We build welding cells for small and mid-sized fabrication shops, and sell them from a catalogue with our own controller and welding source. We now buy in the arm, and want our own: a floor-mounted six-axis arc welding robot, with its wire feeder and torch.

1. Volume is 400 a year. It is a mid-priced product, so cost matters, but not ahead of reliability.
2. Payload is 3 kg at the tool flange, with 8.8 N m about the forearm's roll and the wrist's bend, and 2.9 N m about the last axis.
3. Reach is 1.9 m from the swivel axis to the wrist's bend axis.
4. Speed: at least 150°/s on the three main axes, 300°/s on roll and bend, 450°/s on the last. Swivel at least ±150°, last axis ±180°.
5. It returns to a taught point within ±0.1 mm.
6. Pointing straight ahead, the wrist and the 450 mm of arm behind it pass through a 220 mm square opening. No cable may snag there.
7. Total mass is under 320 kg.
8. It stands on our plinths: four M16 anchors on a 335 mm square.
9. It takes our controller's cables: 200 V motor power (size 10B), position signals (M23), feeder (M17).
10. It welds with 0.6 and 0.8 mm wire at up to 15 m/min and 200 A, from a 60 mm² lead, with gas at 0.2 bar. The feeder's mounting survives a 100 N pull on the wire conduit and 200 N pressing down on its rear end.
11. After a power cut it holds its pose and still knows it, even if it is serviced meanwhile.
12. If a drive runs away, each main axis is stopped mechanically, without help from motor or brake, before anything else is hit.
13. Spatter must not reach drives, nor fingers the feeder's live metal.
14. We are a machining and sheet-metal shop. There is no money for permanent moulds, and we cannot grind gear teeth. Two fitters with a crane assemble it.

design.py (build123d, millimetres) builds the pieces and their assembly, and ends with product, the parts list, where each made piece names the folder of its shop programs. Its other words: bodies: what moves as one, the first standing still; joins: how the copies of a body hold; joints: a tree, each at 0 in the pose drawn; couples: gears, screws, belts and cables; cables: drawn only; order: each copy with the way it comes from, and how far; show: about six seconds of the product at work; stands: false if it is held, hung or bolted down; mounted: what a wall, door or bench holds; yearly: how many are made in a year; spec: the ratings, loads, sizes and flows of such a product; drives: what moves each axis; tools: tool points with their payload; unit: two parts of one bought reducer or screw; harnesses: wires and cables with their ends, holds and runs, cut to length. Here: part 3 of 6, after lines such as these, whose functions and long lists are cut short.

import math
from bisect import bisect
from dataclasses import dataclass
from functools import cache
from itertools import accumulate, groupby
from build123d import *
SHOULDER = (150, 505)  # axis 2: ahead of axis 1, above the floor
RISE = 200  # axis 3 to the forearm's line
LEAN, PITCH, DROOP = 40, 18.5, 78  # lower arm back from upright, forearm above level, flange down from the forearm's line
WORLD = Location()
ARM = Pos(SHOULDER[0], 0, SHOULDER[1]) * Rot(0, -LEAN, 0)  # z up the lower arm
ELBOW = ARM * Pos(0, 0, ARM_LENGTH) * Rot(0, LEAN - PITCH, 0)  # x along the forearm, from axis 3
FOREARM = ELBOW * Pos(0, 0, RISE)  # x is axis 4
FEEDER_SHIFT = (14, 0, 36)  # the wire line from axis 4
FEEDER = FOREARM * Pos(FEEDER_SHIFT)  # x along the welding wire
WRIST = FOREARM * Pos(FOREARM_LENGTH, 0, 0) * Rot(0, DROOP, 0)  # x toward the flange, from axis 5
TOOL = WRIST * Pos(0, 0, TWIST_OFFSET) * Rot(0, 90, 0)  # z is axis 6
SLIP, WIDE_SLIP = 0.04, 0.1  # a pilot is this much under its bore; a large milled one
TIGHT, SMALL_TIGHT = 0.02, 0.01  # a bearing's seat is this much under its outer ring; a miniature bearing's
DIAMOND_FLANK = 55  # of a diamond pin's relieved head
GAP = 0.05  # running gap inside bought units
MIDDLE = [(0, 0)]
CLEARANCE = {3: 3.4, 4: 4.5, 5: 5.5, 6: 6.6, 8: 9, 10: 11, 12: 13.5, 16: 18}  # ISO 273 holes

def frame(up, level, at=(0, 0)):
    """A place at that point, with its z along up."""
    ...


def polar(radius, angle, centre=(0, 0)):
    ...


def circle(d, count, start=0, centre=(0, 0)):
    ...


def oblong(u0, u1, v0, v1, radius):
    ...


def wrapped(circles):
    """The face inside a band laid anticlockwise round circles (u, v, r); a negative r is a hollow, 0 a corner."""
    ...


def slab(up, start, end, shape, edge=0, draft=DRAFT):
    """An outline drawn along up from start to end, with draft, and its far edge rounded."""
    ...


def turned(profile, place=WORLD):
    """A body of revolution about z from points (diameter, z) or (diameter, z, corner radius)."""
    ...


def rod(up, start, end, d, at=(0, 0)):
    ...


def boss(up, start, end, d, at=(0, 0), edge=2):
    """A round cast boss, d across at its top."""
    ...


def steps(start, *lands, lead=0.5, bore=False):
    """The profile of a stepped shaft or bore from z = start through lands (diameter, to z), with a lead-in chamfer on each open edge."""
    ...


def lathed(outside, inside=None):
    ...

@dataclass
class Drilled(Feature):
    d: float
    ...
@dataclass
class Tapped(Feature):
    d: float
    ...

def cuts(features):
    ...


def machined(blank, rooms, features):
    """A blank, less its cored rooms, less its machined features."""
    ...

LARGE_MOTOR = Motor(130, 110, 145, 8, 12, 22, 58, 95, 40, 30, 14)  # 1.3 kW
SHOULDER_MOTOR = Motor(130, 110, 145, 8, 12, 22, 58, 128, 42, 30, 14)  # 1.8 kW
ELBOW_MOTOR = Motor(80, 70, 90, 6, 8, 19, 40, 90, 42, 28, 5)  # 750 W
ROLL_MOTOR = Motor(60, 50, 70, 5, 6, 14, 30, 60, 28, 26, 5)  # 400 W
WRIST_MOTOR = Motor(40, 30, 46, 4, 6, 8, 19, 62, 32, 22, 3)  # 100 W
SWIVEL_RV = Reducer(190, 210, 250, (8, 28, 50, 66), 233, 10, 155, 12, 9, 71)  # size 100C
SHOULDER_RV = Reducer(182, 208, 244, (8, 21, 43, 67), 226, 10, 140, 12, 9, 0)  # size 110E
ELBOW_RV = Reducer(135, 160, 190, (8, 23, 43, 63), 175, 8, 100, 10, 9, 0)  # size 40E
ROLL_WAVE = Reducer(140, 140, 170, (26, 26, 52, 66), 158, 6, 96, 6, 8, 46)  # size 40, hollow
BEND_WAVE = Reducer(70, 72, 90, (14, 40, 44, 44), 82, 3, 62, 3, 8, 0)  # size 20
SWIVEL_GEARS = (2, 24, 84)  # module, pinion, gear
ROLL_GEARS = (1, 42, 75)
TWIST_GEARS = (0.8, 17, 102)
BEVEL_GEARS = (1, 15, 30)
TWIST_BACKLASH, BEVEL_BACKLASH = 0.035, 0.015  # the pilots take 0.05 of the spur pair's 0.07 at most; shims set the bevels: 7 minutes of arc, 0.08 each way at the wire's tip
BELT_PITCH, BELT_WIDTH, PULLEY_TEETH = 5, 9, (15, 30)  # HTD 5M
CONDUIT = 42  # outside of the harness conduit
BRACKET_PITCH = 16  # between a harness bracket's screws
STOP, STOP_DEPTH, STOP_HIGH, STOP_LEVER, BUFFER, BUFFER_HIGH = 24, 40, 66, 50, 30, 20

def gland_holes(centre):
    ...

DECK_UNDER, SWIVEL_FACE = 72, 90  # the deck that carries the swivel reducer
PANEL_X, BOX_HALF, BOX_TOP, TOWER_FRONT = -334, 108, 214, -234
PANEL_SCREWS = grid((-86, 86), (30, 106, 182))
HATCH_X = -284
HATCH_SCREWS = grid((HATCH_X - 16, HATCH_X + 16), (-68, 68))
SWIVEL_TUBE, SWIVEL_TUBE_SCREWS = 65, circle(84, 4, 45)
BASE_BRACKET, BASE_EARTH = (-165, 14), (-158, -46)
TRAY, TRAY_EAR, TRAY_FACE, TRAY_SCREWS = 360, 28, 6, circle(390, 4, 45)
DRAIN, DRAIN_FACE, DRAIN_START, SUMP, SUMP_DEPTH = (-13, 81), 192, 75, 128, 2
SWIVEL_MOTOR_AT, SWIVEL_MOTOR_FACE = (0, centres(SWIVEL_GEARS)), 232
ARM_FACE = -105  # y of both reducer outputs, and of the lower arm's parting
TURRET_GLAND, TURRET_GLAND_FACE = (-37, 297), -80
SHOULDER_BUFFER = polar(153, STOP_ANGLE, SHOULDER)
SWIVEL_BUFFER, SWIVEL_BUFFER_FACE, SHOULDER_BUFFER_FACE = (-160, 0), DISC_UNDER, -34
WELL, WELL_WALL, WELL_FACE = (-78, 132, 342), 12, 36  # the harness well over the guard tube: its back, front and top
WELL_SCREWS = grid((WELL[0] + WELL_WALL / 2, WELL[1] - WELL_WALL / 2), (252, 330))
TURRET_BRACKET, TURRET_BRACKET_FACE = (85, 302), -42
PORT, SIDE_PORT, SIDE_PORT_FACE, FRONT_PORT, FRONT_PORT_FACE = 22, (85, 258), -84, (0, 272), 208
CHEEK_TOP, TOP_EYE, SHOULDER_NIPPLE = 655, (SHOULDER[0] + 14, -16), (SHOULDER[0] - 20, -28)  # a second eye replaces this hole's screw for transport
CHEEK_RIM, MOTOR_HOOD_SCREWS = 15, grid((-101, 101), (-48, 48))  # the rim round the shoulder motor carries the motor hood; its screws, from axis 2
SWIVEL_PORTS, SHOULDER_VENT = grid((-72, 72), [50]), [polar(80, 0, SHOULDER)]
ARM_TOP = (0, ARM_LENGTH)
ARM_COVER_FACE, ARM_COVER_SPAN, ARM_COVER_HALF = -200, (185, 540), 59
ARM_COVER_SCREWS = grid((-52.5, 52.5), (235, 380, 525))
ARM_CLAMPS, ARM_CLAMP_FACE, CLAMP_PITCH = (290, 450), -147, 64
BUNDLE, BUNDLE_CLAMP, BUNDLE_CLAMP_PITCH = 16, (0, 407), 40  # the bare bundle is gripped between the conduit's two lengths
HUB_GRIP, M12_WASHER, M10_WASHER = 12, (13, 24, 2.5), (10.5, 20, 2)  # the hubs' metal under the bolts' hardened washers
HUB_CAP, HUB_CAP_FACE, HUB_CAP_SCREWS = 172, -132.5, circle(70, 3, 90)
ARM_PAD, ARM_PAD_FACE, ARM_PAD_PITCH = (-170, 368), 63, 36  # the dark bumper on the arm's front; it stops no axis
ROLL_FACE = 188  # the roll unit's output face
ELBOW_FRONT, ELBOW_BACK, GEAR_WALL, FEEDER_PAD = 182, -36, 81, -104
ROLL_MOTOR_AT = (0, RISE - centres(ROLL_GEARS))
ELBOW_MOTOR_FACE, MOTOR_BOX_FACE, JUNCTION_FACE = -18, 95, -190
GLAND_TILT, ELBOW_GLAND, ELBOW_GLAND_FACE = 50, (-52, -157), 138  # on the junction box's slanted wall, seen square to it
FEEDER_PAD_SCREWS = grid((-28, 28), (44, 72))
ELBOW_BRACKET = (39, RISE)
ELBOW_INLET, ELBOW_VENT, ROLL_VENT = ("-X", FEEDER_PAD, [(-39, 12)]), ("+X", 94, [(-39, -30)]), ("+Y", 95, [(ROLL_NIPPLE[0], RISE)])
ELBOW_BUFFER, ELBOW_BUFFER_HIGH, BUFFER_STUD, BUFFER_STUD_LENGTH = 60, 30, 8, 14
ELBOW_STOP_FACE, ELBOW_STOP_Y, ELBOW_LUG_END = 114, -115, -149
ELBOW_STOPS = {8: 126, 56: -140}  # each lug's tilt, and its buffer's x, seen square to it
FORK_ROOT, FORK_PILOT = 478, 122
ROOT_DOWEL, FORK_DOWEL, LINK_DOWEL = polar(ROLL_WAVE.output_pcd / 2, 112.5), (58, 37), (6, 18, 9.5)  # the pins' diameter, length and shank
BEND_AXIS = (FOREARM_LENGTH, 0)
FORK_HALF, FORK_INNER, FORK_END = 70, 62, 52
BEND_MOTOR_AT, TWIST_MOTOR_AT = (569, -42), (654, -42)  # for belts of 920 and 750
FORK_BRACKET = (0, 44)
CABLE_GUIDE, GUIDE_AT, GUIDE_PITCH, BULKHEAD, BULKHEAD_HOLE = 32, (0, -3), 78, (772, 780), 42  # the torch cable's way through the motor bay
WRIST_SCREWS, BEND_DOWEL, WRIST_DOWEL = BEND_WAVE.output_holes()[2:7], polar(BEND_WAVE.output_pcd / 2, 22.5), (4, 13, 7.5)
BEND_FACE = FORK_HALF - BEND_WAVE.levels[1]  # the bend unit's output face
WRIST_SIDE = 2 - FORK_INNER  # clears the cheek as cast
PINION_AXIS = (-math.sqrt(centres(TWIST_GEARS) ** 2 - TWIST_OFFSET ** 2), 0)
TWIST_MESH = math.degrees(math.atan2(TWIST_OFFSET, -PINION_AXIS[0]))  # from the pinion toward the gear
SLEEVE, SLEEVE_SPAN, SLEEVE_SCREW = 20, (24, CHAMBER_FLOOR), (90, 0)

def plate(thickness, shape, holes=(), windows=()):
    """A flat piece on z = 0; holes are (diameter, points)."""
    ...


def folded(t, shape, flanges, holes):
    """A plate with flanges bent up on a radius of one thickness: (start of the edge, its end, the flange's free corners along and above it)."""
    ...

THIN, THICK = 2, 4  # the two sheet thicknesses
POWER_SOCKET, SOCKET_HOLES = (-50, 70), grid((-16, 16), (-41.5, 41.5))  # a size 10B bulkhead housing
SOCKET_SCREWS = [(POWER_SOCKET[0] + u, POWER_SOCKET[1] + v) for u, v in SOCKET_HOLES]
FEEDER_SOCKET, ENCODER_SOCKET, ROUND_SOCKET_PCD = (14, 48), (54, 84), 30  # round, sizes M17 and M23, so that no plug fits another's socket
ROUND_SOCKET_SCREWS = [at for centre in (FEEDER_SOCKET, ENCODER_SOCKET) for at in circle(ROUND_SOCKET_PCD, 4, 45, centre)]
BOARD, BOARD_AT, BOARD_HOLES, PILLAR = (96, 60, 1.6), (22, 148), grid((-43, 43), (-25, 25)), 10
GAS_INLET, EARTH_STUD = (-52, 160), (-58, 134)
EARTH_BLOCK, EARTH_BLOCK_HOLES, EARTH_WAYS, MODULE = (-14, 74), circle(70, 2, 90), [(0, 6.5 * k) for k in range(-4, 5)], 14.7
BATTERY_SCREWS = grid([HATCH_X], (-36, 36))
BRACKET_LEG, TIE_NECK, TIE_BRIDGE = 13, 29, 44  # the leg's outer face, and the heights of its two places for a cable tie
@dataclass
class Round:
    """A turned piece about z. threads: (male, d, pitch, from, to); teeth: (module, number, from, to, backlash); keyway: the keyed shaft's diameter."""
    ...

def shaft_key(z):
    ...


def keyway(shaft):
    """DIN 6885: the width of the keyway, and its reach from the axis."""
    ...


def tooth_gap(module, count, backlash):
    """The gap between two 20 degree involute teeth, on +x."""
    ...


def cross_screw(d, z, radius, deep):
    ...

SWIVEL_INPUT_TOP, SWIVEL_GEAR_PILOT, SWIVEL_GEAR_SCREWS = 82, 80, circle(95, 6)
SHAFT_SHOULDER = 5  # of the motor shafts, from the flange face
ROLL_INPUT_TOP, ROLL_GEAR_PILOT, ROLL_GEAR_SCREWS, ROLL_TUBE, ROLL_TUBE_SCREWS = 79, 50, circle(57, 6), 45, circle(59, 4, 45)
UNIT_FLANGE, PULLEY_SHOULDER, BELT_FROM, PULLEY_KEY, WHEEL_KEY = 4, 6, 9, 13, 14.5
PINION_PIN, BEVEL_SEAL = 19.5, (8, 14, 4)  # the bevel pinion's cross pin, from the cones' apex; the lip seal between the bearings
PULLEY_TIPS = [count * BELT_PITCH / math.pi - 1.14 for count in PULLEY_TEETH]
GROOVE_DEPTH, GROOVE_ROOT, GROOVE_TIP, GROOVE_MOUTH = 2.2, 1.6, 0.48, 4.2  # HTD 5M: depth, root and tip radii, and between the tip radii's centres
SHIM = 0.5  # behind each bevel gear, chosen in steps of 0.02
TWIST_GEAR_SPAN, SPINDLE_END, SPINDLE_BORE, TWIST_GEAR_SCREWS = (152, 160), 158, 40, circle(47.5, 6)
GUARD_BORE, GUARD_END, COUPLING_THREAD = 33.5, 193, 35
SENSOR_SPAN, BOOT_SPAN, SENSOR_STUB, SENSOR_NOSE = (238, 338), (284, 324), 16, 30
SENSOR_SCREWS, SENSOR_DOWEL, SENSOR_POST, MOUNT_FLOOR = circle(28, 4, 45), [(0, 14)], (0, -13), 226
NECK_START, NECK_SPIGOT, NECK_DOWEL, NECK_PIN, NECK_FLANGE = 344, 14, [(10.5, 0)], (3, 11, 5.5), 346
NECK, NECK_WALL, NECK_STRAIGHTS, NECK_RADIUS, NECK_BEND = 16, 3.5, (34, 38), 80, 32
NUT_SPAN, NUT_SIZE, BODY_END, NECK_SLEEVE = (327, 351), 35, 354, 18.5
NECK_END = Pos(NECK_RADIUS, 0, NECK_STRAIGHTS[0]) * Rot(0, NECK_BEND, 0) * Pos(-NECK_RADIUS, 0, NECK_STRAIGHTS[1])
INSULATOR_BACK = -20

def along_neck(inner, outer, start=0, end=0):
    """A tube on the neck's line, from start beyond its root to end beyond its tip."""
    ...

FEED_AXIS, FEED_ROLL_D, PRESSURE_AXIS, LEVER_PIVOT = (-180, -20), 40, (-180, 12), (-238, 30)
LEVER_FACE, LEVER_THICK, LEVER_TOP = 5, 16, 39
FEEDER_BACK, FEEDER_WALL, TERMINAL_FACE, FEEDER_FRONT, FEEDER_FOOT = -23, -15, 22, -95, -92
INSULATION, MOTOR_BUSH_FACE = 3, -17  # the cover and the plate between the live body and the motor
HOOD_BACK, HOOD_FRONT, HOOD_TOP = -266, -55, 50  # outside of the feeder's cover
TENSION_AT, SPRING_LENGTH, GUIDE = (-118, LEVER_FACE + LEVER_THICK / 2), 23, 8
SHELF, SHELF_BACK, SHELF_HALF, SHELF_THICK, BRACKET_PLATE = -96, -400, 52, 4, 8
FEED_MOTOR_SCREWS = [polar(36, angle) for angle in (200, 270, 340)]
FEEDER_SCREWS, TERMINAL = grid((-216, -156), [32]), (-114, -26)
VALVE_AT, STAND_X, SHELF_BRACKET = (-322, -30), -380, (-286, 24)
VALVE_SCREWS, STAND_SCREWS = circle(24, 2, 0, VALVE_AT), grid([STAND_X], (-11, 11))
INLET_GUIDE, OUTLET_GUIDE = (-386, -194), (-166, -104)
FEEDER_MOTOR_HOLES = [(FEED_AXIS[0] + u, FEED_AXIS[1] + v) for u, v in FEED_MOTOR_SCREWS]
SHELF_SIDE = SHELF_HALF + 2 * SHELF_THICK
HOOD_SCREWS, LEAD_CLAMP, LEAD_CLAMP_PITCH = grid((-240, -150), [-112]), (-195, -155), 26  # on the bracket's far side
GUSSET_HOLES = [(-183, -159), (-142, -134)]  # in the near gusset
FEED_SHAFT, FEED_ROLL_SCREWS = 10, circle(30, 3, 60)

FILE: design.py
FEED_ROLL = Round(steps(-4.5, (FEED_ROLL_D, 4.5)), steps(-4.5, (22, 4.5), lead=0.3, bore=True), [Drilled("screws", "+Z", 4.5, FEED_ROLL_SCREWS, CLEARANCE[3], 10)],
                  vee=(FEED_ROLL_D - 1.3, 0))  # grips wire of 0.6 and 0.8
ROLL_HUB = Round(steps(-12.5, (38, -4.5), (22 - SLIP, 19)), steps(-12.5, (FEED_SHAFT, 19), lead=0.3, bore=True),
                 [Tapped("set screw", "+Y", 11, [(0, 14)], 4, 8), Tapped("roll screws", "-Z", -12.5, FEED_ROLL_SCREWS, 3, 9.5)], keyway=FEED_SHAFT)  # insulates the shaft
CUP, CUP_DEPTH, CUP_FLOOR = 19, 19, 2  # covers the live spring, down into the feeder's cover, and is the knob's thrust washer
SPRING_CUP = Round(steps(-CUP_DEPTH, (CUP, CUP_FLOOR), lead=0.3), steps(-CUP_DEPTH, (15, 0), (CLEARANCE[8], CUP_FLOOR), lead=0.3, bore=True))
KNOB = Round(steps(0, (18, 6), (32, 48), lead=1.5), None, [Tapped("tension rod", "-Z", 0, MIDDLE, 8, 23)])
BUSH_HIGH, MOTOR_BUSH_HIGH = 10, 7
BUSH = Round(steps(-15.5, (10, 0), (22, BUSH_HIGH), lead=0.3), steps(-15.5, (6.2, BUSH_HIGH), lead=0, bore=True))
MOTOR_BUSH = Round(steps(-8.5, (8.9, 0), (16, MOTOR_BUSH_HIGH), lead=0.3), steps(-8.5, (5.2, MOTOR_BUSH_HIGH), lead=0, bore=True))
SHELF_TAPS = [Tapped("harness bracket screws", "+Z", SHELF_THICK, [(x, -y) for x, y in circle(BRACKET_PITCH, 2, 0, SHELF_BRACKET)], 4, SHELF_THICK + 2),
              Tapped("cover screws", "-Y", -SHELF_SIDE, [(x, SHELF - z) for x, z in HOOD_SCREWS], 4, SHELF_THICK + 2)]  # made after bending


def make_feed_roll():
    return FEED_ROLL.make()


def make_roll_hub():
    return ROLL_HUB.make()


def make_motor_bush():
    return MOTOR_BUSH.make()


def make_spring_cup():
    return SPRING_CUP.make()


def make_tension_knob():
    return KNOB.make()


def make_insulating_bush():
    return BUSH.make()


def ring(inner, outer, high):
    return lathed([(outer, 0), (outer, high)], [(inner, 0), (inner, high)])


SPRING_OUTER, SPRING_WIRE, SPRING_FREE, GUIDE_BORE = 14, 2, 28, 2


def make_tension_spring():
    return ring(SPRING_OUTER - 2 * SPRING_WIRE, SPRING_OUTER, SPRING_LENGTH)


def make_inlet_guide():
    return ring(GUIDE_BORE, GUIDE, INLET_GUIDE[1] - INLET_GUIDE[0])


def make_outlet_guide():
    return ring(GUIDE_BORE, GUIDE, OUTLET_GUIDE[1] - OUTLET_GUIDE[0])


def make_insulating_plate():
    return plate(FEEDER_FOOT - SHELF, oblong(HOOD_BACK - 3, HOOD_FRONT, -SHELF_HALF, SHELF_SIDE - 1, 4), [(10.2, FEEDER_SCREWS)])


def make_motor_insulator():  # between the live body and the feed motor
    """Lies upside down. Its tongue fills the cover's slot beside the knob; the slit in its front edge passes the motor's lead."""
    left, right, root, low = TENSION_AT[0] - CUP / 2, TENSION_AT[0] + CUP / 2, 2 * INSULATION - HOOD_TOP, -FEEDER_FOOT - 0.5
    relief = lambda x, way: [(x + 3 * way, -HOOD_TOP, 1), (x + 3 * way, root + 3, 1), (x, root + 3, 1), (x, root, 0)][::-way]
    slit = [(HOOD_FRONT, 38, 2), (FEEDER_FRONT + 14, 38, 3), (FEEDER_FRONT + 14, 47, 3), (HOOD_FRONT, 47, 2)]
    shape = [(HOOD_BACK, -HOOD_TOP, 8), *relief(left, -1), *relief(right, 1), (HOOD_FRONT, -HOOD_TOP, 4), *slit, (HOOD_FRONT, low, 3), (HOOD_BACK, low, 3)]
    return folded(INSULATION, shape, [((left, root), (right, root), [(CUP, 28, 1), (0, 28, 1)])],
                  [Drilled("motor", "+Z", INSULATION, [(x, -z) for x, z in at], d, INSULATION + 1) for d, at in ((32.3, [FEED_AXIS]), (9.2, FEEDER_MOTOR_HOLES))])


def make_feeder_cover():
    """Shuts in the rolls and the live metal. Its flanges are slotted for the spring cup, the inlet guide and the valve's leads."""
    back, top, deep, low = HOOD_BACK + 2 * INSULATION, HOOD_TOP - 2 * INSULATION, SHELF_SIDE + INSULATION - FEEDER_BACK - 0.5, FEEDER_FOOT + 1

    def flange(long, *slots):
        notches = [corner for u, half, v in slots for corner in ((u + half, deep, 1), (u + half, v, 4), (u - half, v, 4), (u - half, deep, 1))]
        return [(long, deep, 2), *notches, (0, deep, 2)]

    shape = [(back + 3, SHELF - 26, 4), (-130, SHELF - 26, 4), (-130, low, 4), (HOOD_FRONT, low, 4), (HOOD_FRONT, top, 0), (back + 1, top, 0), (back, top - 1, 0), (back, low, 0), (back + 3, low - 3, 0)]
    return folded(INSULATION, shape, [((HOOD_FRONT, top), (back + 1, top), flange(HOOD_FRONT - back - 1, (HOOD_FRONT - TENSION_AT[0], CUP / 2 + 1, 39))),
                                      ((back, top - 1), (back, low), flange(top - 1 - low, (top - 1 - SHELF - TIE_BRIDGE, 5.5, 10), (top - 1, 5, 57)))],
                  [Drilled("screws", "+Z", INSULATION, HOOD_SCREWS, CLEARANCE[4], INSULATION + 1), Drilled("welding socket", "+Z", INSULATION, [TERMINAL], 31, INSULATION + 1)])


def feeder_bracket_blank():
    """Lies upside down: its flanges hang under the shelf."""
    end = FEEDER_PAD - FEEDER_SHIFT[0] - BRACKET_PLATE
    long = end - SHELF_BACK
    gusset = [(long, 104, 0), (long - 65, 104, 12), (long - 175, 26, 12), (0, 26, 6)]
    return folded(SHELF_THICK, oblong(SHELF_BACK, end, -SHELF_HALF, SHELF_HALF, 0),
                  [((SHELF_BACK, -SHELF_HALF), (end, -SHELF_HALF), gusset), ((end, SHELF_HALF), (SHELF_BACK, SHELF_HALF), [(long - u, v, r) for u, v, r in gusset[::-1]])],
                  [Drilled("valve screws", "+Z", SHELF_THICK, [(x, -y) for x, y in VALVE_SCREWS], CLEARANCE[4], SHELF_THICK + 1),
                   Drilled("lead clamp screws", "-Y", -SHELF_SIDE, [(x, SHELF - z) for x, z in circle(LEAD_CLAMP_PITCH, 2, 90, LEAD_CLAMP)], CLEARANCE[6], SHELF_THICK + 1),
                   Drilled("gusset holes", "+Y", SHELF_SIDE, [(x, SHELF - z) for x, z in GUSSET_HOLES], 12, SHELF_THICK + 1),
                   Drilled("feeder and stand screws", "+Z", SHELF_THICK, [(x, -y) for x, y in FEEDER_SCREWS + STAND_SCREWS], CLEARANCE[6], SHELF_THICK + 1)])


def make_feeder_bracket():
    return machined(feeder_bracket_blank(), [], SHELF_TAPS)


def make_bracket_plate():
    return plate(BRACKET_PLATE, oblong(-66, 66, 30, RISE + FEEDER_SHIFT[2] + SHELF, 5), [(CLEARANCE[8], FEEDER_PAD_SCREWS)])


STAND_LEG = 18  # from the stand's screws to the back of its upright


def make_inlet_stand():
    edge = 2 * THICK - STAND_LEG
    return folded(THICK, [(edge, -20, 0), (10, -20, 4), (10, 20, 4), (edge, 20, 0)], [((edge, 20), (edge, -20), [(40, 18 - SHELF, 16), (0, 18 - SHELF, 16)])],
                  [Drilled("screws", "+Z", THICK, [(0, y) for x, y in STAND_SCREWS], CLEARANCE[6], THICK + 1),
                   Drilled("coupler", "-X", -STAND_LEG, [(0, -SHELF)], 12.5, THICK + 1)])


# ---------------------------------------------------------------- bought pieces
HEADS = {3: 5.5, 4: 7, 5: 8.5, 6: 10, 8: 13, 10: 16, 12: 18}  # ISO 4762
KEYS = {3: 2.5, 4: 3, 5: 4, 6: 5, 8: 6, 10: 8, 12: 10}


def hexagon(start, end, across):
    return slab("+Z", start, end, [(*p, 0) for p in circle(across / math.cos(math.pi / 6), 6)], draft=0)


def pieced(solids, hollows=()):
    with BuildPart() as part:
        for solid in solids:
            add(solid)
        if hollows:
            add(list(hollows), mode=Mode.SUBTRACT)
    return part.part


@cache
def make_screw(kind, d, length):
    shank = [(0, -length), (0.8 * d, -length), (d, 0.1 * d - length), (d, 0)]
    if kind == "ISO4026":
        return pieced([turned(shank + [(0, 0)])], [hexagon(-d / 2, 0, d / 2)])
    if kind == "ISO7380":
        return pieced([turned(shank + [(1.9 * d, 0), (1.9 * d, 0.2 * d), (1.1 * d, 0.55 * d), (0, 0.55 * d)])], [hexagon(0.15 * d, d, 0.6 * d)])
    return pieced([turned(shank + [(HEADS[d], 0), (HEADS[d], 0.9 * d), (HEADS[d] - 0.2 * d, d), (0, d)])], [hexagon(0.45 * d, d, KEYS[d])])


def motor_barrel(m, start, end):
    half = m.square / 2 - 0.5
    flat = math.sqrt(2) * (m.pcd - HEADS[m.screw] - 2) / 2 - half
    side = [(flat, -half, 2), (half, -flat, 2), (half, flat, 2), (flat, half, 2)]
    return slab("+Z", start, end, side + [(-u, -v, r) for u, v, r in side], draft=0)


def motor_socket(m, mouth, d):
    x, _, z = mouth
    if m in (LARGE_MOTOR, SHOULDER_MOTOR):
        return rod("+X", x - m.socket - 3, x, d, (0, z))
    return slab("+X", x - m.socket - 3, x, oblong(-8, 8, z - 6, z + 6, 1), draft=0)


@cache
def make_stator(m):
    half = m.square / 2
    return pieced([slab("-Z", 0, -m.flange, oblong(-half, half, -half, half, half / 8), draft=0), rod("+Z", 0, min(m.square / 16, 5), m.pilot - SLIP),
                   motor_barrel(m, -m.stator, -m.flange), motor_socket(m, m.power_mouth(), 26)],
                  [rod("-Z", -m.flange - 2, -m.stator, half), rod("-Z", 6, -m.stator, m.shaft + 4 + GAP),
                   *[rod("-Z", 0, -m.flange, m.screw if m is WRIST_MOTOR else CLEARANCE[m.screw], at) for at in m.holes()]])


@cache
def make_rotor(m):
    """Shaft, magnets, brake disc and encoder disc."""
    brake, code = -m.stator - 8, -m.stator - m.brake - 6
    solids = [lathed(steps(code - 1, (m.cap() - 14, code), (m.shaft, brake - 3), (0.7 * m.square, brake), (m.shaft, GAP - m.stator), (m.square / 2 - 1, -m.flange - 2 - GAP),
                           (m.shaft + 4, SHAFT_SHOULDER), (m.shaft - 0.02, m.reach), lead=0))]
    if m is WRIST_MOTOR:
        return pieced([*solids, shaft_key(PULLEY_KEY)])
    wide, reach = keyway(m.shaft)
    key = slab("+X", 0, reach - 0.3, oblong(0.01 - wide / 2, wide / 2 - 0.01, SHAFT_SHOULDER + 4, m.reach - 2, 2), draft=0)
    return pieced([*solids, key], cuts([shaft_end(m)]))


def shaft_end(m):
    return Tapped("shaft end", "+Z", m.reach, MIDDLE, m.screw, 2.5 * m.screw)


@cache
def make_brake(m):
    return pieced([motor_barrel(m, -m.stator - m.brake, -m.stator)],
                  [lathed(steps(-m.stator - m.brake, (m.shaft + 1, -m.stator - 11.3), (0.7 * m.square + 2, -m.stator - 7.7), (m.shaft + GAP, -m.stator), lead=0))])


@cache
def make_encoder(m):
    top = -m.stator - m.brake
    return pieced([turned([(0, top), (m.cap(), top), (m.cap(), top - m.encoder, 3), (0, top - m.encoder)]), motor_socket(m, m.encoder_mouth(), 16)],
                  [rod("-Z", top, top - 12, m.cap() - 10)])


def pilot(bore):
    return bore - (WIDE_SLIP if bore > 150 else SLIP)


def race(unit):
    return min(unit.output, round(0.85 * unit.case))


def make_reducer_case(unit, neck):
    """The ring gear and outer race; neck is the input's diameter where it leaves."""
    a, b, c, d = unit.levels
    lands = [(size, end) for size, start, end in ((pilot(unit.case), a, b), (unit.flange, b, c), (pilot(unit.case), c, d)) if end > start]
    inside = steps(a, (race(unit) - 7, a + 4 - GAP), (race(unit) + GAP, a + 12 + GAP), (race(unit) - 7, d - 5), (neck + GAP, d), lead=0)
    return pieced([lathed(steps(a, *lands), inside)], [rod("+Z", b, c, CLEARANCE[unit.case_screw], at) for at in unit.case_holes()])


def make_reducer_output(unit, head, holes=()):
    """The carrier or flexspline with the inner race; head is the diameter of the input inside it."""
    a, _, _, d = unit.levels
    outside = steps(0, (pilot(unit.output), a - 0.5), (race(unit) - 8, a + 4), (race(unit), a + 12), (race(unit) - 8, d - 6))
    return pieced([lathed(outside, steps(0, (unit.bore, a + 4), (head + GAP, d - 6), lead=0))], cuts([unit.tapped(), *holes]))


def make_reducer_input(unit, head, *lands, holes=()):
    """The centre gear or wave generator."""
    a, _, _, d = unit.levels
    start, end = a + 4 + GAP, lands[-1][1]
    return pieced([lathed(steps(start, (head, d - 5 - GAP), *lands, lead=0.3), [(unit.bore, start), (unit.bore, end)])], cuts(holes))


SHOULDER_INPUT, ELBOW_INPUT, INPUT_GRIP = 36, 32, 19


def make_input_gear(m, d):
    """Keyed on the motor's shaft, and drawn against its end by a bolt."""
    wide, reach = keyway(m.shaft)
    start, end = SHAFT_SHOULDER + 2, m.reach + INPUT_GRIP
    return pieced([lathed(steps(start, (d, end)), steps(start, (m.shaft, m.reach), (CLEARANCE[m.screw], end), lead=0.3, bore=True))],
                  [slab("+Z", start, m.reach, oblong(0, reach, -wide / 2, wide / 2, 0), draft=0)])


def make_bend_wave_generator():
    cheek = BEND_WAVE.levels[1]
    return pieced([make_reducer_input(BEND_WAVE, 46, (12, cheek + PULLEY_SHOULDER), (7.98, 59)), shaft_key(cheek + PULLEY_KEY)])


SWIVEL_INPUT_TAPS = Tapped("gear", "+Z", SWIVEL_INPUT_TOP, SWIVEL_GEAR_SCREWS, 6, 13)
CRANK_BORES = circle(116, 3, 100)  # the grease's way along the swivel reducer's three crankshafts
CASE_WAYS, CARRIER_WAYS = (Drilled("crank bores", "+Z", SWIVEL_RV.levels[3], CRANK_BORES, 10, depth) for depth in (6, SWIVEL_RV.levels[3]))
ROLL_INPUT_TAPS = Tapped("gear", "+Z", ROLL_INPUT_TOP, ROLL_GEAR_SCREWS, 3, 8)
ROLL_TUBE_TAPS = Tapped("guard tube", "-Z", 0, ROLL_TUBE_SCREWS, 4, 10)
ROLL_PIN_HOLE = Drilled("dowel", "-Z", 0, [(ROOT_DOWEL[0], -ROOT_DOWEL[1])], LINK_DOWEL[0], 9)
BEND_PIN_HOLE = Drilled("dowel", "-Z", 0, [(BEND_DOWEL[0], -BEND_DOWEL[1])], WRIST_DOWEL[0], 6)
SMALL_BEARING, ROLLER_BEARING, SUPPORT_BEARING, SPINDLE_BEARING = (8, 16, 5), (8, 24, 8), (35, 47, 7), (55, 72, 9)  # 688, 628, 6807, 71811
M3_WASHER, M4_WASHER, M5_WASHER, M6_WASHER, TOOTHED_WASHER = (3.2, 7, 0.5), (4.3, 9, 0.8), (5.3, 10, 1), (6.4, 12, 1.6), (6.4, 11, 0.7)


@cache
def make_inner_ring(size):
    return ring(size[0], 0.68 * size[0] + 0.32 * size[1], size[2])


@cache
def make_outer_ring(size):
    return ring(0.68 * size[0] + 0.32 * size[1] + 2 * GAP, size[1], size[2])


def make_lip_seal(shaft, bore, wide):
    return turned([(bore + 0.2, 0), (bore + 0.2, wide), (bore - 2, wide), (bore - 2, 1.5), (shaft + 3.6, 1.5), (shaft + 2.4, wide - 1), (shaft - 0.6, wide - 1), (shaft + 1, 0)])


def make_o_ring(piece):
    """Of 1.5 cord, squeezed in the groove of piece."""
    wide, d, z = piece.groove
    with BuildPart() as part:
        Torus((math.floor(d) + 1.5) / 2, 0.75)
    return part.part


def make_dowel(d, length):
    return lathed(steps(0, (d, length), lead=d / 10))


def make_diamond_pin(d, length, shank):
    """Clocks a piece that a pilot centres. The head bears on two lands toward y, and lets its hole stray along x.
    The shank is pressed down to the floor of its hole, and the floor of the head's hole keeps it there."""
    head, land = 0.995 * d, d / 5
    reach = math.sqrt(head ** 2 - land ** 2) / 2 + land / 2 * math.tan(math.radians(DIAMOND_FLANK))
    with BuildPart() as part:
        add(lathed(steps(0, (head, length), lead=d / 10)))
        with BuildSketch():
            Polygon(*[polar(reach / math.tan(math.radians(DIAMOND_FLANK)) if k % 2 == 0 else reach, 90 * k) for k in range(4)], align=None)
        extrude(amount=length, mode=Mode.INTERSECT)
        add(make_dowel(d + (TIGHT if d > 3 else SMALL_TIGHT), shank))
    return part.part


def make_bevel(count, mate, bore, hub, hollows):
    """A straight bevel gear with its cone's apex at the origin and its hub toward +z."""
    module = BEVEL_GEARS[0]
    cone, length = math.atan2(count, mate), module * math.hypot(count, mate) / 2
    corner = lambda scale, high: (2 * scale * (length * math.sin(cone) + high * math.cos(cone)), scale * (length * math.cos(cone) - high * math.sin(cone)))
    heel, toe = corner(1, -1.6 * module), corner(0.72, -1.6 * module)
    back = max(heel[1], hub[0][1] - 8)
    blank = lathed([toe, corner(0.72, module), corner(1, module), heel, *([(heel[0], back)] if back > heel[1] else []), *steps(back, *hub, lead=0)],
                   [(bore, toe[1]), (bore, hub[-1][1])])
    sections = [Plane((0, 0, k * length / math.cos(cone)), x_dir=(math.cos(cone), 0, -math.sin(cone)), z_dir=(math.sin(cone), 0, math.cos(cone)))
                * tooth_gap(k * module, count / math.cos(cone), BEVEL_BACKLASH * k).outer_wire() for k in (0.68, 1.02)]
    gap = Solid.make_loft(sections, True)
    return pieced([blank], [*(Rot(0, 0, 360 * k / count) * gap for k in range(count)), *hollows])


WHEEL_SCREW, MOTOR_PULLEY_SCREW = cross_screw(4, WHEEL_KEY, 10, 7), cross_screw(4, BELT_FROM + BELT_WIDTH / 2, 11.5, 9)
PINION_BACK, WHEEL_BACK = PINION_AXIS[0] - WRIST_SIDE - SHIM, SLEEVE_SPAN[0] - SHIM


def hub_keyway(shaft, start, end):
    wide, reach = keyway(shaft)
    return slab("+Z", start, end, oblong(0, reach, -wide / 2, wide / 2, 0), draft=0)


def make_bevel_pinion():
    return make_bevel(*BEVEL_GEARS[1:], 6, [(13, PINION_BACK)], [rod("+X", -7, 7, 2, (0, PINION_PIN))])


def make_bevel_wheel():
    return make_bevel(*BEVEL_GEARS[:0:-1], 8, [(20, 17.8), (13, WHEEL_BACK)], [hub_keyway(8, 0, WHEEL_BACK), *cuts([WHEEL_SCREW])])

def make_motor_pulley():
    end = BELT_FROM + BELT_WIDTH + 0.5
    grooves = [rod("+Z", BELT_FROM - 0.5, end, 2 * GROOVE_ROOT, at) for at in circle(PULLEY_TIPS[0] - 1.2, PULLEY_TEETH[0])]
    return pieced([lathed(steps(SHAFT_SHOULDER, (16, BELT_FROM - 1.5), (28, BELT_FROM - 0.5), (PULLEY_TIPS[0], end), (28, end + 1), lead=0),
                          steps(SHAFT_SHOULDER, (WRIST_MOTOR.shaft, end + 1), lead=0))], [*grooves, hub_keyway(WRIST_MOTOR.shaft, 0, end + 1), *cuts([MOTOR_PULLEY_SCREW])])


def make_belt(motor):
    loops = [wrapped([(*motor, PULLEY_TIPS[0] / 2 + back), (*BEND_AXIS, PULLEY_TIPS[1] / 2 + back)]) for back in (1.7, 0)]
    return pieced([plate(BELT_WIDTH, loops[0])], [plate(BELT_WIDTH, loops[1])])


def make_buffer():
    return turned([(STOP, STOP_HIGH - BUFFER_HIGH - 1), (BUFFER, STOP_HIGH - BUFFER_HIGH - 1, 1), (BUFFER, STOP_HIGH - 1, 1), (STOP, STOP_HIGH - 1)])


def make_elbow_buffer():
    return turned([(0, -BUFFER_STUD_LENGTH), (BUFFER_STUD - 2, -BUFFER_STUD_LENGTH), (BUFFER_STUD, 1 - BUFFER_STUD_LENGTH), (BUFFER_STUD, 0),
                   (ELBOW_BUFFER, 0), (ELBOW_BUFFER, ELBOW_BUFFER_HIGH, 2), (0, ELBOW_BUFFER_HIGH)])


def make_bumper():
    holes = circle(ARM_PAD_PITCH, 2, 90)
    return pieced([slab("+Z", 0, 12, oblong(-10, 10, -30, 30, 6), 2)], [rod("+Z", z, 13, d, at) for at in holes for z, d in ((0, CLEARANCE[5]), (4, 10))])


def make_port_plug():
    ribs = [corner for z in (-10, -6) for corner in ((PORT - 0.4, z), (PORT + 1, z + 3), (PORT - 0.4, z + 3))]
    return turned([(0, -10), *ribs, (PORT - 0.4, 0), (32, 0), (32, 5, 3), (0, 5)])


def make_eye_bolt():  # DIN 580
    with BuildPart() as part:
        add(turned([(0, -20), (12, -20), (12, 0), (30, 0), (30, 3), (20, 10), (0, 10)]))
        with Locations((0, 0, 28)):
            Torus(21, 5.5, rotation=(90, 0, 0))
    return part.part


def make_grease_nipple():  # DIN 71412
    return pieced([turned([(0, -5), (6, -5), (6, 4), (4.5, 7), (6.5, 9), (4, 12), (0, 12)]), hexagon(0, 3, 7)])


GLAND_LENGTH, GLAND_FLANGE, GLAND_INSERT, CLAMP_CENTRE, CLAMP_FOOT = 28, 5, 10, CONDUIT / 2, 8


def make_conduit_gland():
    return pieced([slab("+Z", 0, GLAND_FLANGE, oblong(-30, 30, -30, 30, 6), draft=0), boss("+Z", 0, GLAND_LENGTH, 50)],
                  [rod("+Z", 0, GLAND_LENGTH, CONDUIT), *[rod("+Z", 0, GLAND_FLANGE, CLEARANCE[4], at) for at in gland_holes((0, 0))]])


def make_conduit_clamp():
    """An open saddle, which goes on over the laid conduit."""
    arch = lambda r, half: slab("+Y", -half, half, wrapped([(-r, 0, 0), (r, 0, 0), (0, CLAMP_CENTRE, r)]), draft=0)
    return pieced([slab("+Z", 0, CLAMP_FOOT, oblong(-39, 39, -10, 10, 5), draft=0), arch(CONDUIT / 2 + 3.5, 9)],
                  [arch(CONDUIT / 2, 10), *[rod("+Z", 0, CLAMP_FOOT, CLEARANCE[6], at) for at in circle(CLAMP_PITCH, 2)]])


def make_bundle_clamp():
    """One half, with its rubber liner; the split is z = 0."""
    return pieced([slab("+Z", 0, CLAMP_CENTRE, oblong(-29.5, 29.5, -15, 15, 3), draft=0)],
                  [rod("+Y", -15, 15, BUNDLE), *[rod("+Z", 0, CLAMP_CENTRE, CLEARANCE[6], at) for at in circle(BUNDLE_CLAMP_PITCH, 2)]])


LEAD_CLAMP_HIGH = 33


def make_lead_clamp():  # DIN 3015
    return pieced([slab("+Z", 0, LEAD_CLAMP_HIGH, oblong(-15, 15, -21, 21, 3), draft=0)],
                  [rod("+X", -15, 15, 15, (0, LEAD_CLAMP_HIGH / 2)), *[rod("+Z", 0, LEAD_CLAMP_HIGH, CLEARANCE[6], at) for at in circle(LEAD_CLAMP_PITCH, 2, 90)]])


def make_grommet(bore, hole, wall):
    return turned([(bore, -2), (hole + 5, -2, 1), (hole + 5, 0), (hole, 0), (hole, wall), (hole + 5, wall), (hole + 5, wall + 2, 1), (bore, wall + 2)])


SOCKET_BACK, FRAME_EARTH, EARTH_BLOCK_HIGH = 16, 26.5, 18


def make_socket():
    """Housing, earthed frame and three contact modules."""
    return pieced([slab("+Z", 0, 4, oblong(-21.5, 21.5, -46.5, 46.5, 4), draft=0), slab("+Z", 0, 28, oblong(-21, 21, -36.5, 36.5, 5), 1, 0),
                   slab("-Z", 0, -8, oblong(-17, 17, -30.5, 30.5, 2), draft=0), rod("+X", -24, 24, 6, (0, 16)), rod("-Z", 0, -SOCKET_BACK, 6, (0, -FRAME_EARTH)),
                   *[slab("-Z", 0, -SOCKET_BACK, oblong(-16, 16, k * MODULE - 7, k * MODULE + 7, 1), draft=0) for k in (-1, 0, 1)]],
                  [slab("+Z", 12, 28, oblong(-18, 18, -33.5, 33.5, 3), draft=0), *[rod("+Z", 0, 4, CLEARANCE[4], at) for at in SOCKET_HOLES]])


def make_earth_block():
    return pieced([plate(THIN, oblong(-6, 6, -40, 40, 2), [(CLEARANCE[4], EARTH_BLOCK_HOLES)]), slab("+Z", 0, EARTH_BLOCK_HIGH, oblong(-6, 6, -30, 30, 1), draft=0)],
                  [rod("+Z", 6, EARTH_BLOCK_HIGH, 4.5, at) for at in EARTH_WAYS])


def make_round_socket(d):
    return pieced([slab("+Z", 0, 3, oblong(-14, 14, -14, 14, 3), draft=0), lathed(steps(-SOCKET_BACK, (d - 3, 9), (d, 22)))],
                  [rod("+Z", 10, 22, d - 4), *[rod("+Z", 0, 3, 3.2, at) for at in circle(ROUND_SOCKET_PCD, 4, 45)]])


def make_board_pillar():
    return pieced([hexagon(0, PILLAR, 5.5), rod("-Z", 0, -THICK, 3)], [rod("-Z", PILLAR, 3, 3)])


def make_battery():
    return pieced([slab("+Z", 0, 18, oblong(-16, 16, -28, 28, 5), 3, 0), slab("+Z", 0, 10, oblong(-7, 7, -42, 42, 4), draft=0)],
                  [rod("+Z", 0, 10, 4, (0, y)) for x, y in BATTERY_SCREWS])


FEED_MOTOR_TAPS = Tapped("mounting", "+Z", 0, [(u, -v) for u, v in FEED_MOTOR_SCREWS], 5, 10)
FEED_MOTOR_SOCKET, VALVE_SOCKET = (66, 0, -26), (0, 22, 44)


def make_feed_motor():
    return pieced([turned([(0, 3), (32 - SLIP, 3), (32 - SLIP, 0), (128, 0), (128, -12), (138, -12), (138, -18), (128, -18), (126, -34, 8), (64, -36), (60, -46, 3), (0, -46)]),
                   *[boss("-Z", -44, -48, 8, at, 1) for at in circle(40, 3, 90)], rod("+X", 56, FEED_MOTOR_SOCKET[0], 14, FEED_MOTOR_SOCKET[1:])],
                  [rod("-Z", 3, -40, FEED_SHAFT + GAP), rod("-Z", -20 + GAP, -24 - GAP, 112), *cuts([FEED_MOTOR_TAPS])])


def make_feed_rotor():
    wide, reach = keyway(FEED_SHAFT)
    return pieced([lathed(steps(-38, (FEED_SHAFT - 0.02, -24), (108, -20), (FEED_SHAFT - 0.02, 45), lead=0)),
                   slab("+X", 0, reach - 0.2, oblong(0.01 - wide / 2, wide / 2 - 0.01, 15, 43, 1), draft=0)])


def make_gas_valve():
    return pieced([slab("+Z", 0, 24, oblong(-20, 20, -13, 13, 3), draft=0), boss("+Z", 24, 74, 38, edge=4), *[rod("+Y", 0, 24, 10, (x, 14)) for x in (-10, 10)],
                   rod("+Y", 0, VALVE_SOCKET[1], 14, VALVE_SOCKET[::2])],
                  [rod("+Z", 0, 9, 4, at) for at in circle(24, 2)])


def make_wire_coupler():
    return pieced([lathed(steps(-16, (12, 0), (22, 22), (16, 36), lead=1))], [rod("+Z", -16, 36, GUIDE_BORE), rod("+Z", -16, -10, GUIDE + 0.4)])


def make_coupler_nut():
    return pieced([hexagon(0, 6, 18)], [rod("+Z", 0, 6, 12)])


NUT = 5.2  # height of an M6 nut


def make_earth_nut():
    return pieced([hexagon(0, NUT, 10)], [rod("+Z", 0, NUT, 6)])


def make_lock_nut():
    return pieced([hexagon(0, NUT, 10), turned([(0, NUT), (9.4, NUT), (8, 7), (0, 7)])], [rod("+Z", 0, 7, 6)])


def make_gas_inlet():
    return pieced([rod("-Z", 0, -18, 12), hexagon(0, 6, 17), rod("+Z", 0, 24, 9)], [rod("+Z", -18, 24, 4)])


WIRE_SEAL = 3.6  # thick; the outlet guide squeezes it to 3 in the power pin, so that no gas blows back along the wire


def make_power_pin():
    seat = OUTLET_GUIDE[1] + 3 - FEEDER_FRONT
    return pieced([rod("-Z", 0, -12, 12), hexagon(0, 20, 20), rod("+X", 0, 22, 6, (0, 10))],
                  [lathed(steps(-12, (GUIDE + 0.1, seat), (GUIDE_BORE, 0), (5, 20), lead=0)), rod("+X", 0, 22, 3.5, (0, 10))])


def make_welding_socket():
    return pieced([lathed(steps(-18, (10, 0), (20, 3), (30, 46)))], [rod("+Z", 16, 46, 13), rod("+Z", 40, 46, 22)])


def make_pivot_screw():  # DIN 923
    return pieced([lathed(steps(-9, (6, 0), (7.95, LEVER_THICK + 0.2), (13, LEVER_THICK + 3.3), lead=0.3))],
                  [slab("+Z", LEVER_THICK + 1.8, LEVER_THICK + 4, oblong(-7, 7, -0.8, 0.8, 0), draft=0)])


CABLE_SOCKET, COUPLING_BACK = 204, 170  # where the shock sensor plugs into the rotary coupling
SENSOR_TAPS = Tapped("mounting", "-Z", SENSOR_SPAN[0], SENSOR_SCREWS, 4, 10)
BOOT_SEAT = steps(BOOT_SPAN[0], (31, BOOT_SPAN[0] + 5), (34, BOOT_SPAN[1]), lead=0)  # with a groove for the boot's bead


def make_shock_sensor():
    back, front = SENSOR_SPAN
    body = turned([(5, CABLE_SOCKET), (SENSOR_STUB - SLIP, CABLE_SOCKET), (SENSOR_STUB - SLIP, back), (38, back), (38, 256), (50, 256), (50, 261), (57, 261, 2), (57, BOOT_SPAN[0]),
                   *BOOT_SEAT, (SENSOR_NOSE, BOOT_SPAN[1]), (SENSOR_NOSE, front), (NECK_SPIGOT + 1.5, front),
                   (NECK_SPIGOT, front - 1.5), (NECK_SPIGOT, 321), (5, 321)])
    return pieced([body, rod("-Z", back, CABLE_SOCKET, 6, SENSOR_POST)],
                  cuts([SENSOR_TAPS, Drilled("dowel", "-Z", back, SENSOR_DOWEL, 4, 5), Drilled("neck's dowel", "+Z", front, NECK_DOWEL, NECK_PIN[0], 6)]))


def make_coupling_case():
    """The rotary coupling's fixed half, screwed into the guard tube by two notches: axis 6 does not twist the torch cable."""
    collar = GUARD_END + 2.5
    return pieced([lathed(steps(COUPLING_BACK, (GUARD_BORE - 0.4, GUARD_END - 10), (COUPLING_THREAD, GUARD_END), (SPINDLE_BORE - 1, collar), lead=0.3),
                          steps(COUPLING_BACK, (5, COUPLING_BACK + 6), (22 + GAP, GUARD_END - 2), (SENSOR_STUB + GAP, collar), lead=0))],
                  [rod("+Z", GUARD_END, collar, 3, at) for at in circle(SPINDLE_BORE - 2, 2)])


def make_coupling_rotor():
    """Its sprung sockets take the shock sensor's current tube and contact post as the torch mount goes on."""
    start, end = COUPLING_BACK + 6 + GAP, CABLE_SOCKET + 12
    return pieced([lathed(steps(start, (22, GUARD_END - 2 - GAP), (SENSOR_STUB, GUARD_END + 3), (34.5, end), lead=0.3),
                          steps(start, (5, CABLE_SOCKET), (SENSOR_STUB - SLIP, end), lead=0.3, bore=True))], [rod("+Z", CABLE_SOCKET, end, 6.1, SENSOR_POST)])


def make_sensor_boot():
    back, front = BOOT_SPAN
    return turned([(57, back), (57, 295, 2), (50, 299), (55, 304), (46, 309), (51, 314), (42, 318), (45, 321), (40, front), *BOOT_SEAT[::-1]])


def make_neck_sleeve():
    return along_neck(NECK, NECK_SLEEVE, BODY_END - NECK_START, INSULATOR_BACK)


def make_nozzle_insulator():
    return lathed(steps(INSULATOR_BACK, (25, -15), (22, 2.8), lead=0.8), steps(INSULATOR_BACK, (NECK + 0.2, -12), (NECK, 0), (14.2, 2.8), lead=0, bore=True))


def make_contact_tip():
    return turned([(1, -7), (6, -7), (6, 0), (8, 0), (8, 20), (5, 28), (1, 28)])


# ---------------------------------------------------------------- where the pieces sit
def meshed(gears, toward, gear_turn):
    """The turn that sets a pinion's teeth in the gaps of its gear, which lies toward that angle and is itself turned by gear_turn."""
    return toward + (180 + (toward + 180 - gear_turn) * gears[2]) / gears[1]


SWIVEL_UNIT, SWIVEL_DRIVE = frame("+Z", SWIVEL_FACE), frame("-Z", SWIVEL_MOTOR_FACE, SWIVEL_MOTOR_AT)
SHOULDER_UNIT, SHOULDER_DRIVE = frame("+Y", ARM_FACE, SHOULDER), frame("-Y", 0, SHOULDER) * Rot(0, 0, -90)
ELBOW_UNIT, ELBOW_DRIVE = ELBOW * frame("+Y", ARM_FACE), ELBOW * frame("-Y", ELBOW_MOTOR_FACE) * Rot(0, 0, 90)
ROLL_UNIT, ROLL_DRIVE = FOREARM * frame("-X", ROLL_FACE), ELBOW * frame("+X", GEAR_WALL, ROLL_MOTOR_AT) * Rot(0, 0, -90)
BEND_UNIT, BEND_DRIVE = FOREARM * frame("+Y", BEND_FACE, BEND_AXIS), FOREARM * frame("+Y", FORK_HALF, BEND_MOTOR_AT) * Rot(0, 0, -90)
TWIST_DRIVE = FOREARM * frame("-Y", -FORK_HALF, TWIST_MOTOR_AT) * Rot(0, 0, 90)
LEFT_CHEEK, RIGHT_CHEEK = FOREARM * frame("+Y", FORK_HALF, BEND_AXIS), FOREARM * frame("-Y", -FORK_HALF, BEND_AXIS)
WRIST_DRIVES = (BEND_DRIVE, TWIST_DRIVE)
PINION_LINE = WRIST * frame("+X", 0, PINION_AXIS)
WHEEL_TURN = (meshed(TWIST_GEARS, TWIST_MESH, -90) - 180) % (360 / TWIST_GEARS[1])  # of the bevel wheel's set screw, from the chamber's mouth
BEVEL_TURN = (180 - WHEEL_TURN * BEVEL_GEARS[2]) / BEVEL_GEARS[1]
BEVEL_WHEEL, BEVEL_PINION = PINION_LINE * Rot(0, 0, 180 + WHEEL_TURN), WRIST * frame("-Y", PINION_AXIS[0]) * Rot(0, 0, BEVEL_TURN)
BEVEL_INPUT = RIGHT_CHEEK * Rot(0, 0, BEVEL_TURN - DROOP)
SWIVEL_ROTOR, ROLL_ROTOR = SWIVEL_DRIVE * Rot(0, 0, meshed(SWIVEL_GEARS, 90, 0)), ROLL_DRIVE * Rot(0, 0, meshed(ROLL_GEARS, 180, 90))
NECK_PLACE = TOOL * Pos(0, 0, NECK_START)
TORCH_END = NECK_PLACE * NECK_END
GLANDS = [frame("-Y", TURRET_GLAND_FACE, TURRET_GLAND), ELBOW * Rot(0, GLAND_TILT, 0) * frame("-Z", ELBOW_GLAND_FACE, ELBOW_GLAND)]
CLAMPS = [ARM * frame("-Y", ARM_CLAMP_FACE, (0, z)) for z in ARM_CLAMPS]
BRACKETS = [frame("-Z", DECK_UNDER, BASE_BRACKET), frame("+Y", TURRET_BRACKET_FACE, TURRET_BRACKET) * Rot(0, 0, 180),
            ELBOW * frame("-X", GEAR_WALL, ELBOW_BRACKET) * Rot(0, 0, 90), FOREARM * frame("-X", FORK_ROOT + 5, FORK_BRACKET), FEEDER * frame("+Z", SHELF, SHELF_BRACKET)]
FEED_DRIVE, FEED_PLACE = FEEDER * frame("+Y", FEEDER_BACK - INSULATION, FEED_AXIS), FEEDER * frame("+Y", 0, FEED_AXIS)
ROLLER = FEEDER * frame("-Y", LEVER_FACE, PRESSURE_AXIS)
BOARD_PLACE = frame("+X", PANEL_X + PILLAR, BOARD_AT)
EARTH_BLOCK_PLACE = frame("+X", PANEL_X, EARTH_BLOCK)
BUNDLE_CLAMPS = [ARM * frame(up, ARM_CLAMP_FACE - CLAMP_CENTRE, BUNDLE_CLAMP) for up in ("+Y", "-Y")]
GAS_PORT = frame("-X", PANEL_X - THICK, GAS_INLET)
EARTH_FACES = [frame("+X", PANEL_X, EARTH_STUD), frame("-X", PANEL_X - THICK, EARTH_STUD), frame("-Z", DECK_UNDER, BASE_EARTH)]
EARTH_INSIDE, EARTH_OUTSIDE, EARTH_BOND = (face * Pos(0, 0, TOOTHED_WASHER[2]) for face in EARTH_FACES)
STOPS = [frame("-Z", SWIVEL_BUFFER_FACE, SWIVEL_BUFFER), frame("-Y", SHOULDER_BUFFER_FACE, SHOULDER_BUFFER)]
ELBOW_BUFFERS = [ELBOW * Rot(0, tilt, 0) * frame("-Z", ELBOW_STOP_FACE, (x, ELBOW_STOP_Y)) for tilt, x in ELBOW_STOPS.items()]
GUIDE_PLACE, LEAD_PLACE = FOREARM * frame("+X", FORK_ROOT + 1, GUIDE_AT), FEEDER * frame("+Y", SHELF_SIDE, LEAD_CLAMP)
INLET_SLEEVE = (STAND_X - 1, HOOD_BACK - 1)
HOOD_FOOT = frame("+Y", CHEEK_RIM, SHOULDER)
BATTERY_PLACE, VALVE_PLACE, POWER_PIN = frame("-Z", BOX_TOP, (HATCH_X, 0)), FEEDER * frame("+Z", SHELF, VALVE_AT), FEEDER * frame("+X", FEEDER_FRONT)


def seats(place, up, level, points):
    return [place * frame(up, level, at) for at in points]


def set_screw(place, hole, flat, length):
    return SET, hole.d, length, seats(place, hole.up, flat + length, hole.at)


CAP, BUTTON, SET = "ISO4762", "ISO7380", "ISO4026"  # cap screws are class 12.9; all go in with thread locker, grease plugs with sealant
SCREWS = {  # name: body, standard, thread, length, places of the heads
    "Swivel output bolt": ("base", CAP, 12, 40, seats(WORLD, "-Z", DECK_UNDER, SWIVEL_RV.output_holes())),
    "Swivel tube screw": ("base", CAP, 5, 14, seats(WORLD, "-Z", DECK_UNDER - 5, SWIVEL_TUBE_SCREWS)),
    "Base bracket screw": ("base", CAP, 4, 8, seats(BRACKETS[0], "+Z", THIN, circle(BRACKET_PITCH, 2))),
    "Panel screw": ("base", CAP, 5, 10, seats(WORLD, "-X", PANEL_X - THICK, PANEL_SCREWS)),
    "Socket screw": ("base", CAP, 4, 8, seats(WORLD, "-X", PANEL_X - THICK - 4, SOCKET_SCREWS)),
    "Round socket screw": ("base", CAP, 3, 8, seats(WORLD, "-X", PANEL_X - THICK - 3, ROUND_SOCKET_SCREWS)),
    "Earth screw": ("base", CAP, 6, 10, seats(EARTH_BOND, "+Z", 1, MIDDLE)),
    "Earth block screw": ("base", CAP, 4, 6, seats(EARTH_BLOCK_PLACE, "+Z", THIN, EARTH_BLOCK_HOLES)),
    "Tray screw": ("base", BUTTON, 5, 10, seats(WORLD, "-Z", TRAY_FACE - THIN, TRAY_SCREWS)),
    "Board screw": ("base", CAP, 3, 6, seats(BOARD_PLACE, "+Z", BOARD[2], BOARD_HOLES)),
    "Hatch screw": ("base", BUTTON, 5, 10, seats(WORLD, "+Z", BOX_TOP + THIN, HATCH_SCREWS)),
    "Battery screw": ("base", BUTTON, 4, 10, seats(WORLD, "+Z", BOX_TOP + THIN, BATTERY_SCREWS)),
    "Swivel drain plug": ("base", SET, 12, 12, seats(WORLD, "+Y", DRAIN_FACE, [DRAIN])),
    "Swivel gear screw": ("swivel input", CAP, 6, 20, seats(SWIVEL_UNIT, "+Z", SWIVEL_INPUT_TOP + 9, SWIVEL_GEAR_SCREWS)),
    "Swivel pinion screw": ("swivel rotor", CAP, 8, 20, seats(SWIVEL_DRIVE, "+Z", 63, MIDDLE)),
    "Swivel case bolt": ("turret", CAP, 10, 40, seats(SWIVEL_UNIT, "-Z", SWIVEL_RV.levels[1], SWIVEL_RV.case_holes())),
    "Swivel motor screw": ("turret", CAP, 8, 25, seats(SWIVEL_DRIVE, "-Z", -LARGE_MOTOR.flange, LARGE_MOTOR.holes())),
    "Turret bracket screw": ("turret", CAP, 4, 8, seats(BRACKETS[1], "+Z", THIN, circle(BRACKET_PITCH, 2))),
    "Well cover screw": ("turret", BUTTON, 4, 10, seats(WORLD, "+Y", WELL_FACE + THIN, WELL_SCREWS)),
    "Motor hood screw": ("turret", CAP, 5, 12, seats(HOOD_FOOT, "+Z", THICK, MOTOR_HOOD_SCREWS)),
    "Shoulder case bolt": ("turret", CAP, 10, 40, seats(SHOULDER_UNIT, "-Z", SHOULDER_RV.levels[1], SHOULDER_RV.case_holes())),
    "Shoulder motor screw": ("turret", CAP, 8, 25, seats(SHOULDER_DRIVE, "-Z", -SHOULDER_MOTOR.flange, SHOULDER_MOTOR.holes())),
    "Turret gland screw": ("turret", CAP, 4, 12, seats(GLANDS[0], "+Z", GLAND_FLANGE, gland_holes((0, 0)))),
    "Lifting hole screw": ("turret", CAP, 12, 20, seats(WORLD, "+Z", CHEEK_TOP, [TOP_EYE])),
    "Swivel grease plug": ("turret", SET, 6, 6, seats(WORLD, "+Z", SWIVEL_MOTOR_FACE, SWIVEL_PORTS)),
    "Shoulder vent plug": ("turret", SET, 6, 6, seats(WORLD, "+Y", 0, SHOULDER_VENT)),
    "Shoulder draw bolt": ("shoulder rotor", CAP, 8, 35, seats(SHOULDER_DRIVE, "+Z", SHOULDER_MOTOR.reach + INPUT_GRIP, MIDDLE)),
    "Elbow draw bolt": ("elbow rotor", CAP, 6, 30, seats(ELBOW_DRIVE, "+Z", ELBOW_MOTOR.reach + INPUT_GRIP, MIDDLE)),
    "Shoulder hub bolt": ("lower arm", CAP, 12, 35, seats(ARM, "-Y", ARM_FACE - HUB_GRIP - M12_WASHER[2], SHOULDER_RV.output_holes())),
    "Elbow hub bolt": ("lower arm", CAP, 10, 30, seats(ARM, "-Y", ARM_FACE - HUB_GRIP - M10_WASHER[2], ELBOW_RV.output_holes(ARM_TOP))),
    "Clamp screw": ("lower arm", CAP, 6, 20, [p for clamp in CLAMPS for p in seats(clamp, "+Z", CLAMP_FOOT, circle(CLAMP_PITCH, 2))]),
    "Bundle clamp screw": ("lower arm", CAP, 6, 55, seats(BUNDLE_CLAMPS[1], "+Z", CLAMP_CENTRE, circle(BUNDLE_CLAMP_PITCH, 2))),
    "Arm cover screw": ("lower arm", BUTTON, 4, 10, seats(ARM, "-Y", ARM_COVER_FACE - THIN, ARM_COVER_SCREWS)),
    "Hub cap screw": ("lower arm", BUTTON, 4, 10, seats(ARM, "-Y", HUB_CAP_FACE - THIN, HUB_CAP_SCREWS)),
    "Bumper screw": ("lower arm", CAP, 5, 12, seats(ARM, "+X", ARM_PAD_FACE + 4, circle(ARM_PAD_PITCH, 2, 90, ARM_PAD))),
    "Elbow case bolt": ("elbow", CAP, 8, 35, seats(ELBOW_UNIT, "-Z", ELBOW_RV.levels[1], ELBOW_RV.case_holes())),
    "Elbow motor screw": ("elbow", CAP, 6, 16, seats(ELBOW_DRIVE, "-Z", -ELBOW_MOTOR.flange, ELBOW_MOTOR.holes())),
    "Roll case screw": ("elbow", CAP, 6, 35, seats(ROLL_UNIT, "-Z", ROLL_WAVE.levels[1], ROLL_WAVE.case_holes())),
    "Roll motor screw": ("elbow", CAP, 5, 12, seats(ROLL_DRIVE, "-Z", -ROLL_MOTOR.flange, ROLL_MOTOR.holes())),
    "Elbow bracket screw": ("elbow", CAP, 4, 8, seats(BRACKETS[2], "+Z", THIN, circle(BRACKET_PITCH, 2))),
    "Elbow gland screw": ("elbow", CAP, 4, 12, seats(GLANDS[1], "+Z", GLAND_FLANGE, gland_holes((0, 0)))),
    "Elbow grease plug": ("elbow", SET, 6, 6, seats(ELBOW, *ELBOW_INLET)),
    "Elbow vent plug": ("elbow", SET, 6, 6, seats(ELBOW, *ELBOW_VENT)),
    "Roll vent plug": ("elbow", SET, 6, 6, seats(ELBOW, *ROLL_VENT)),
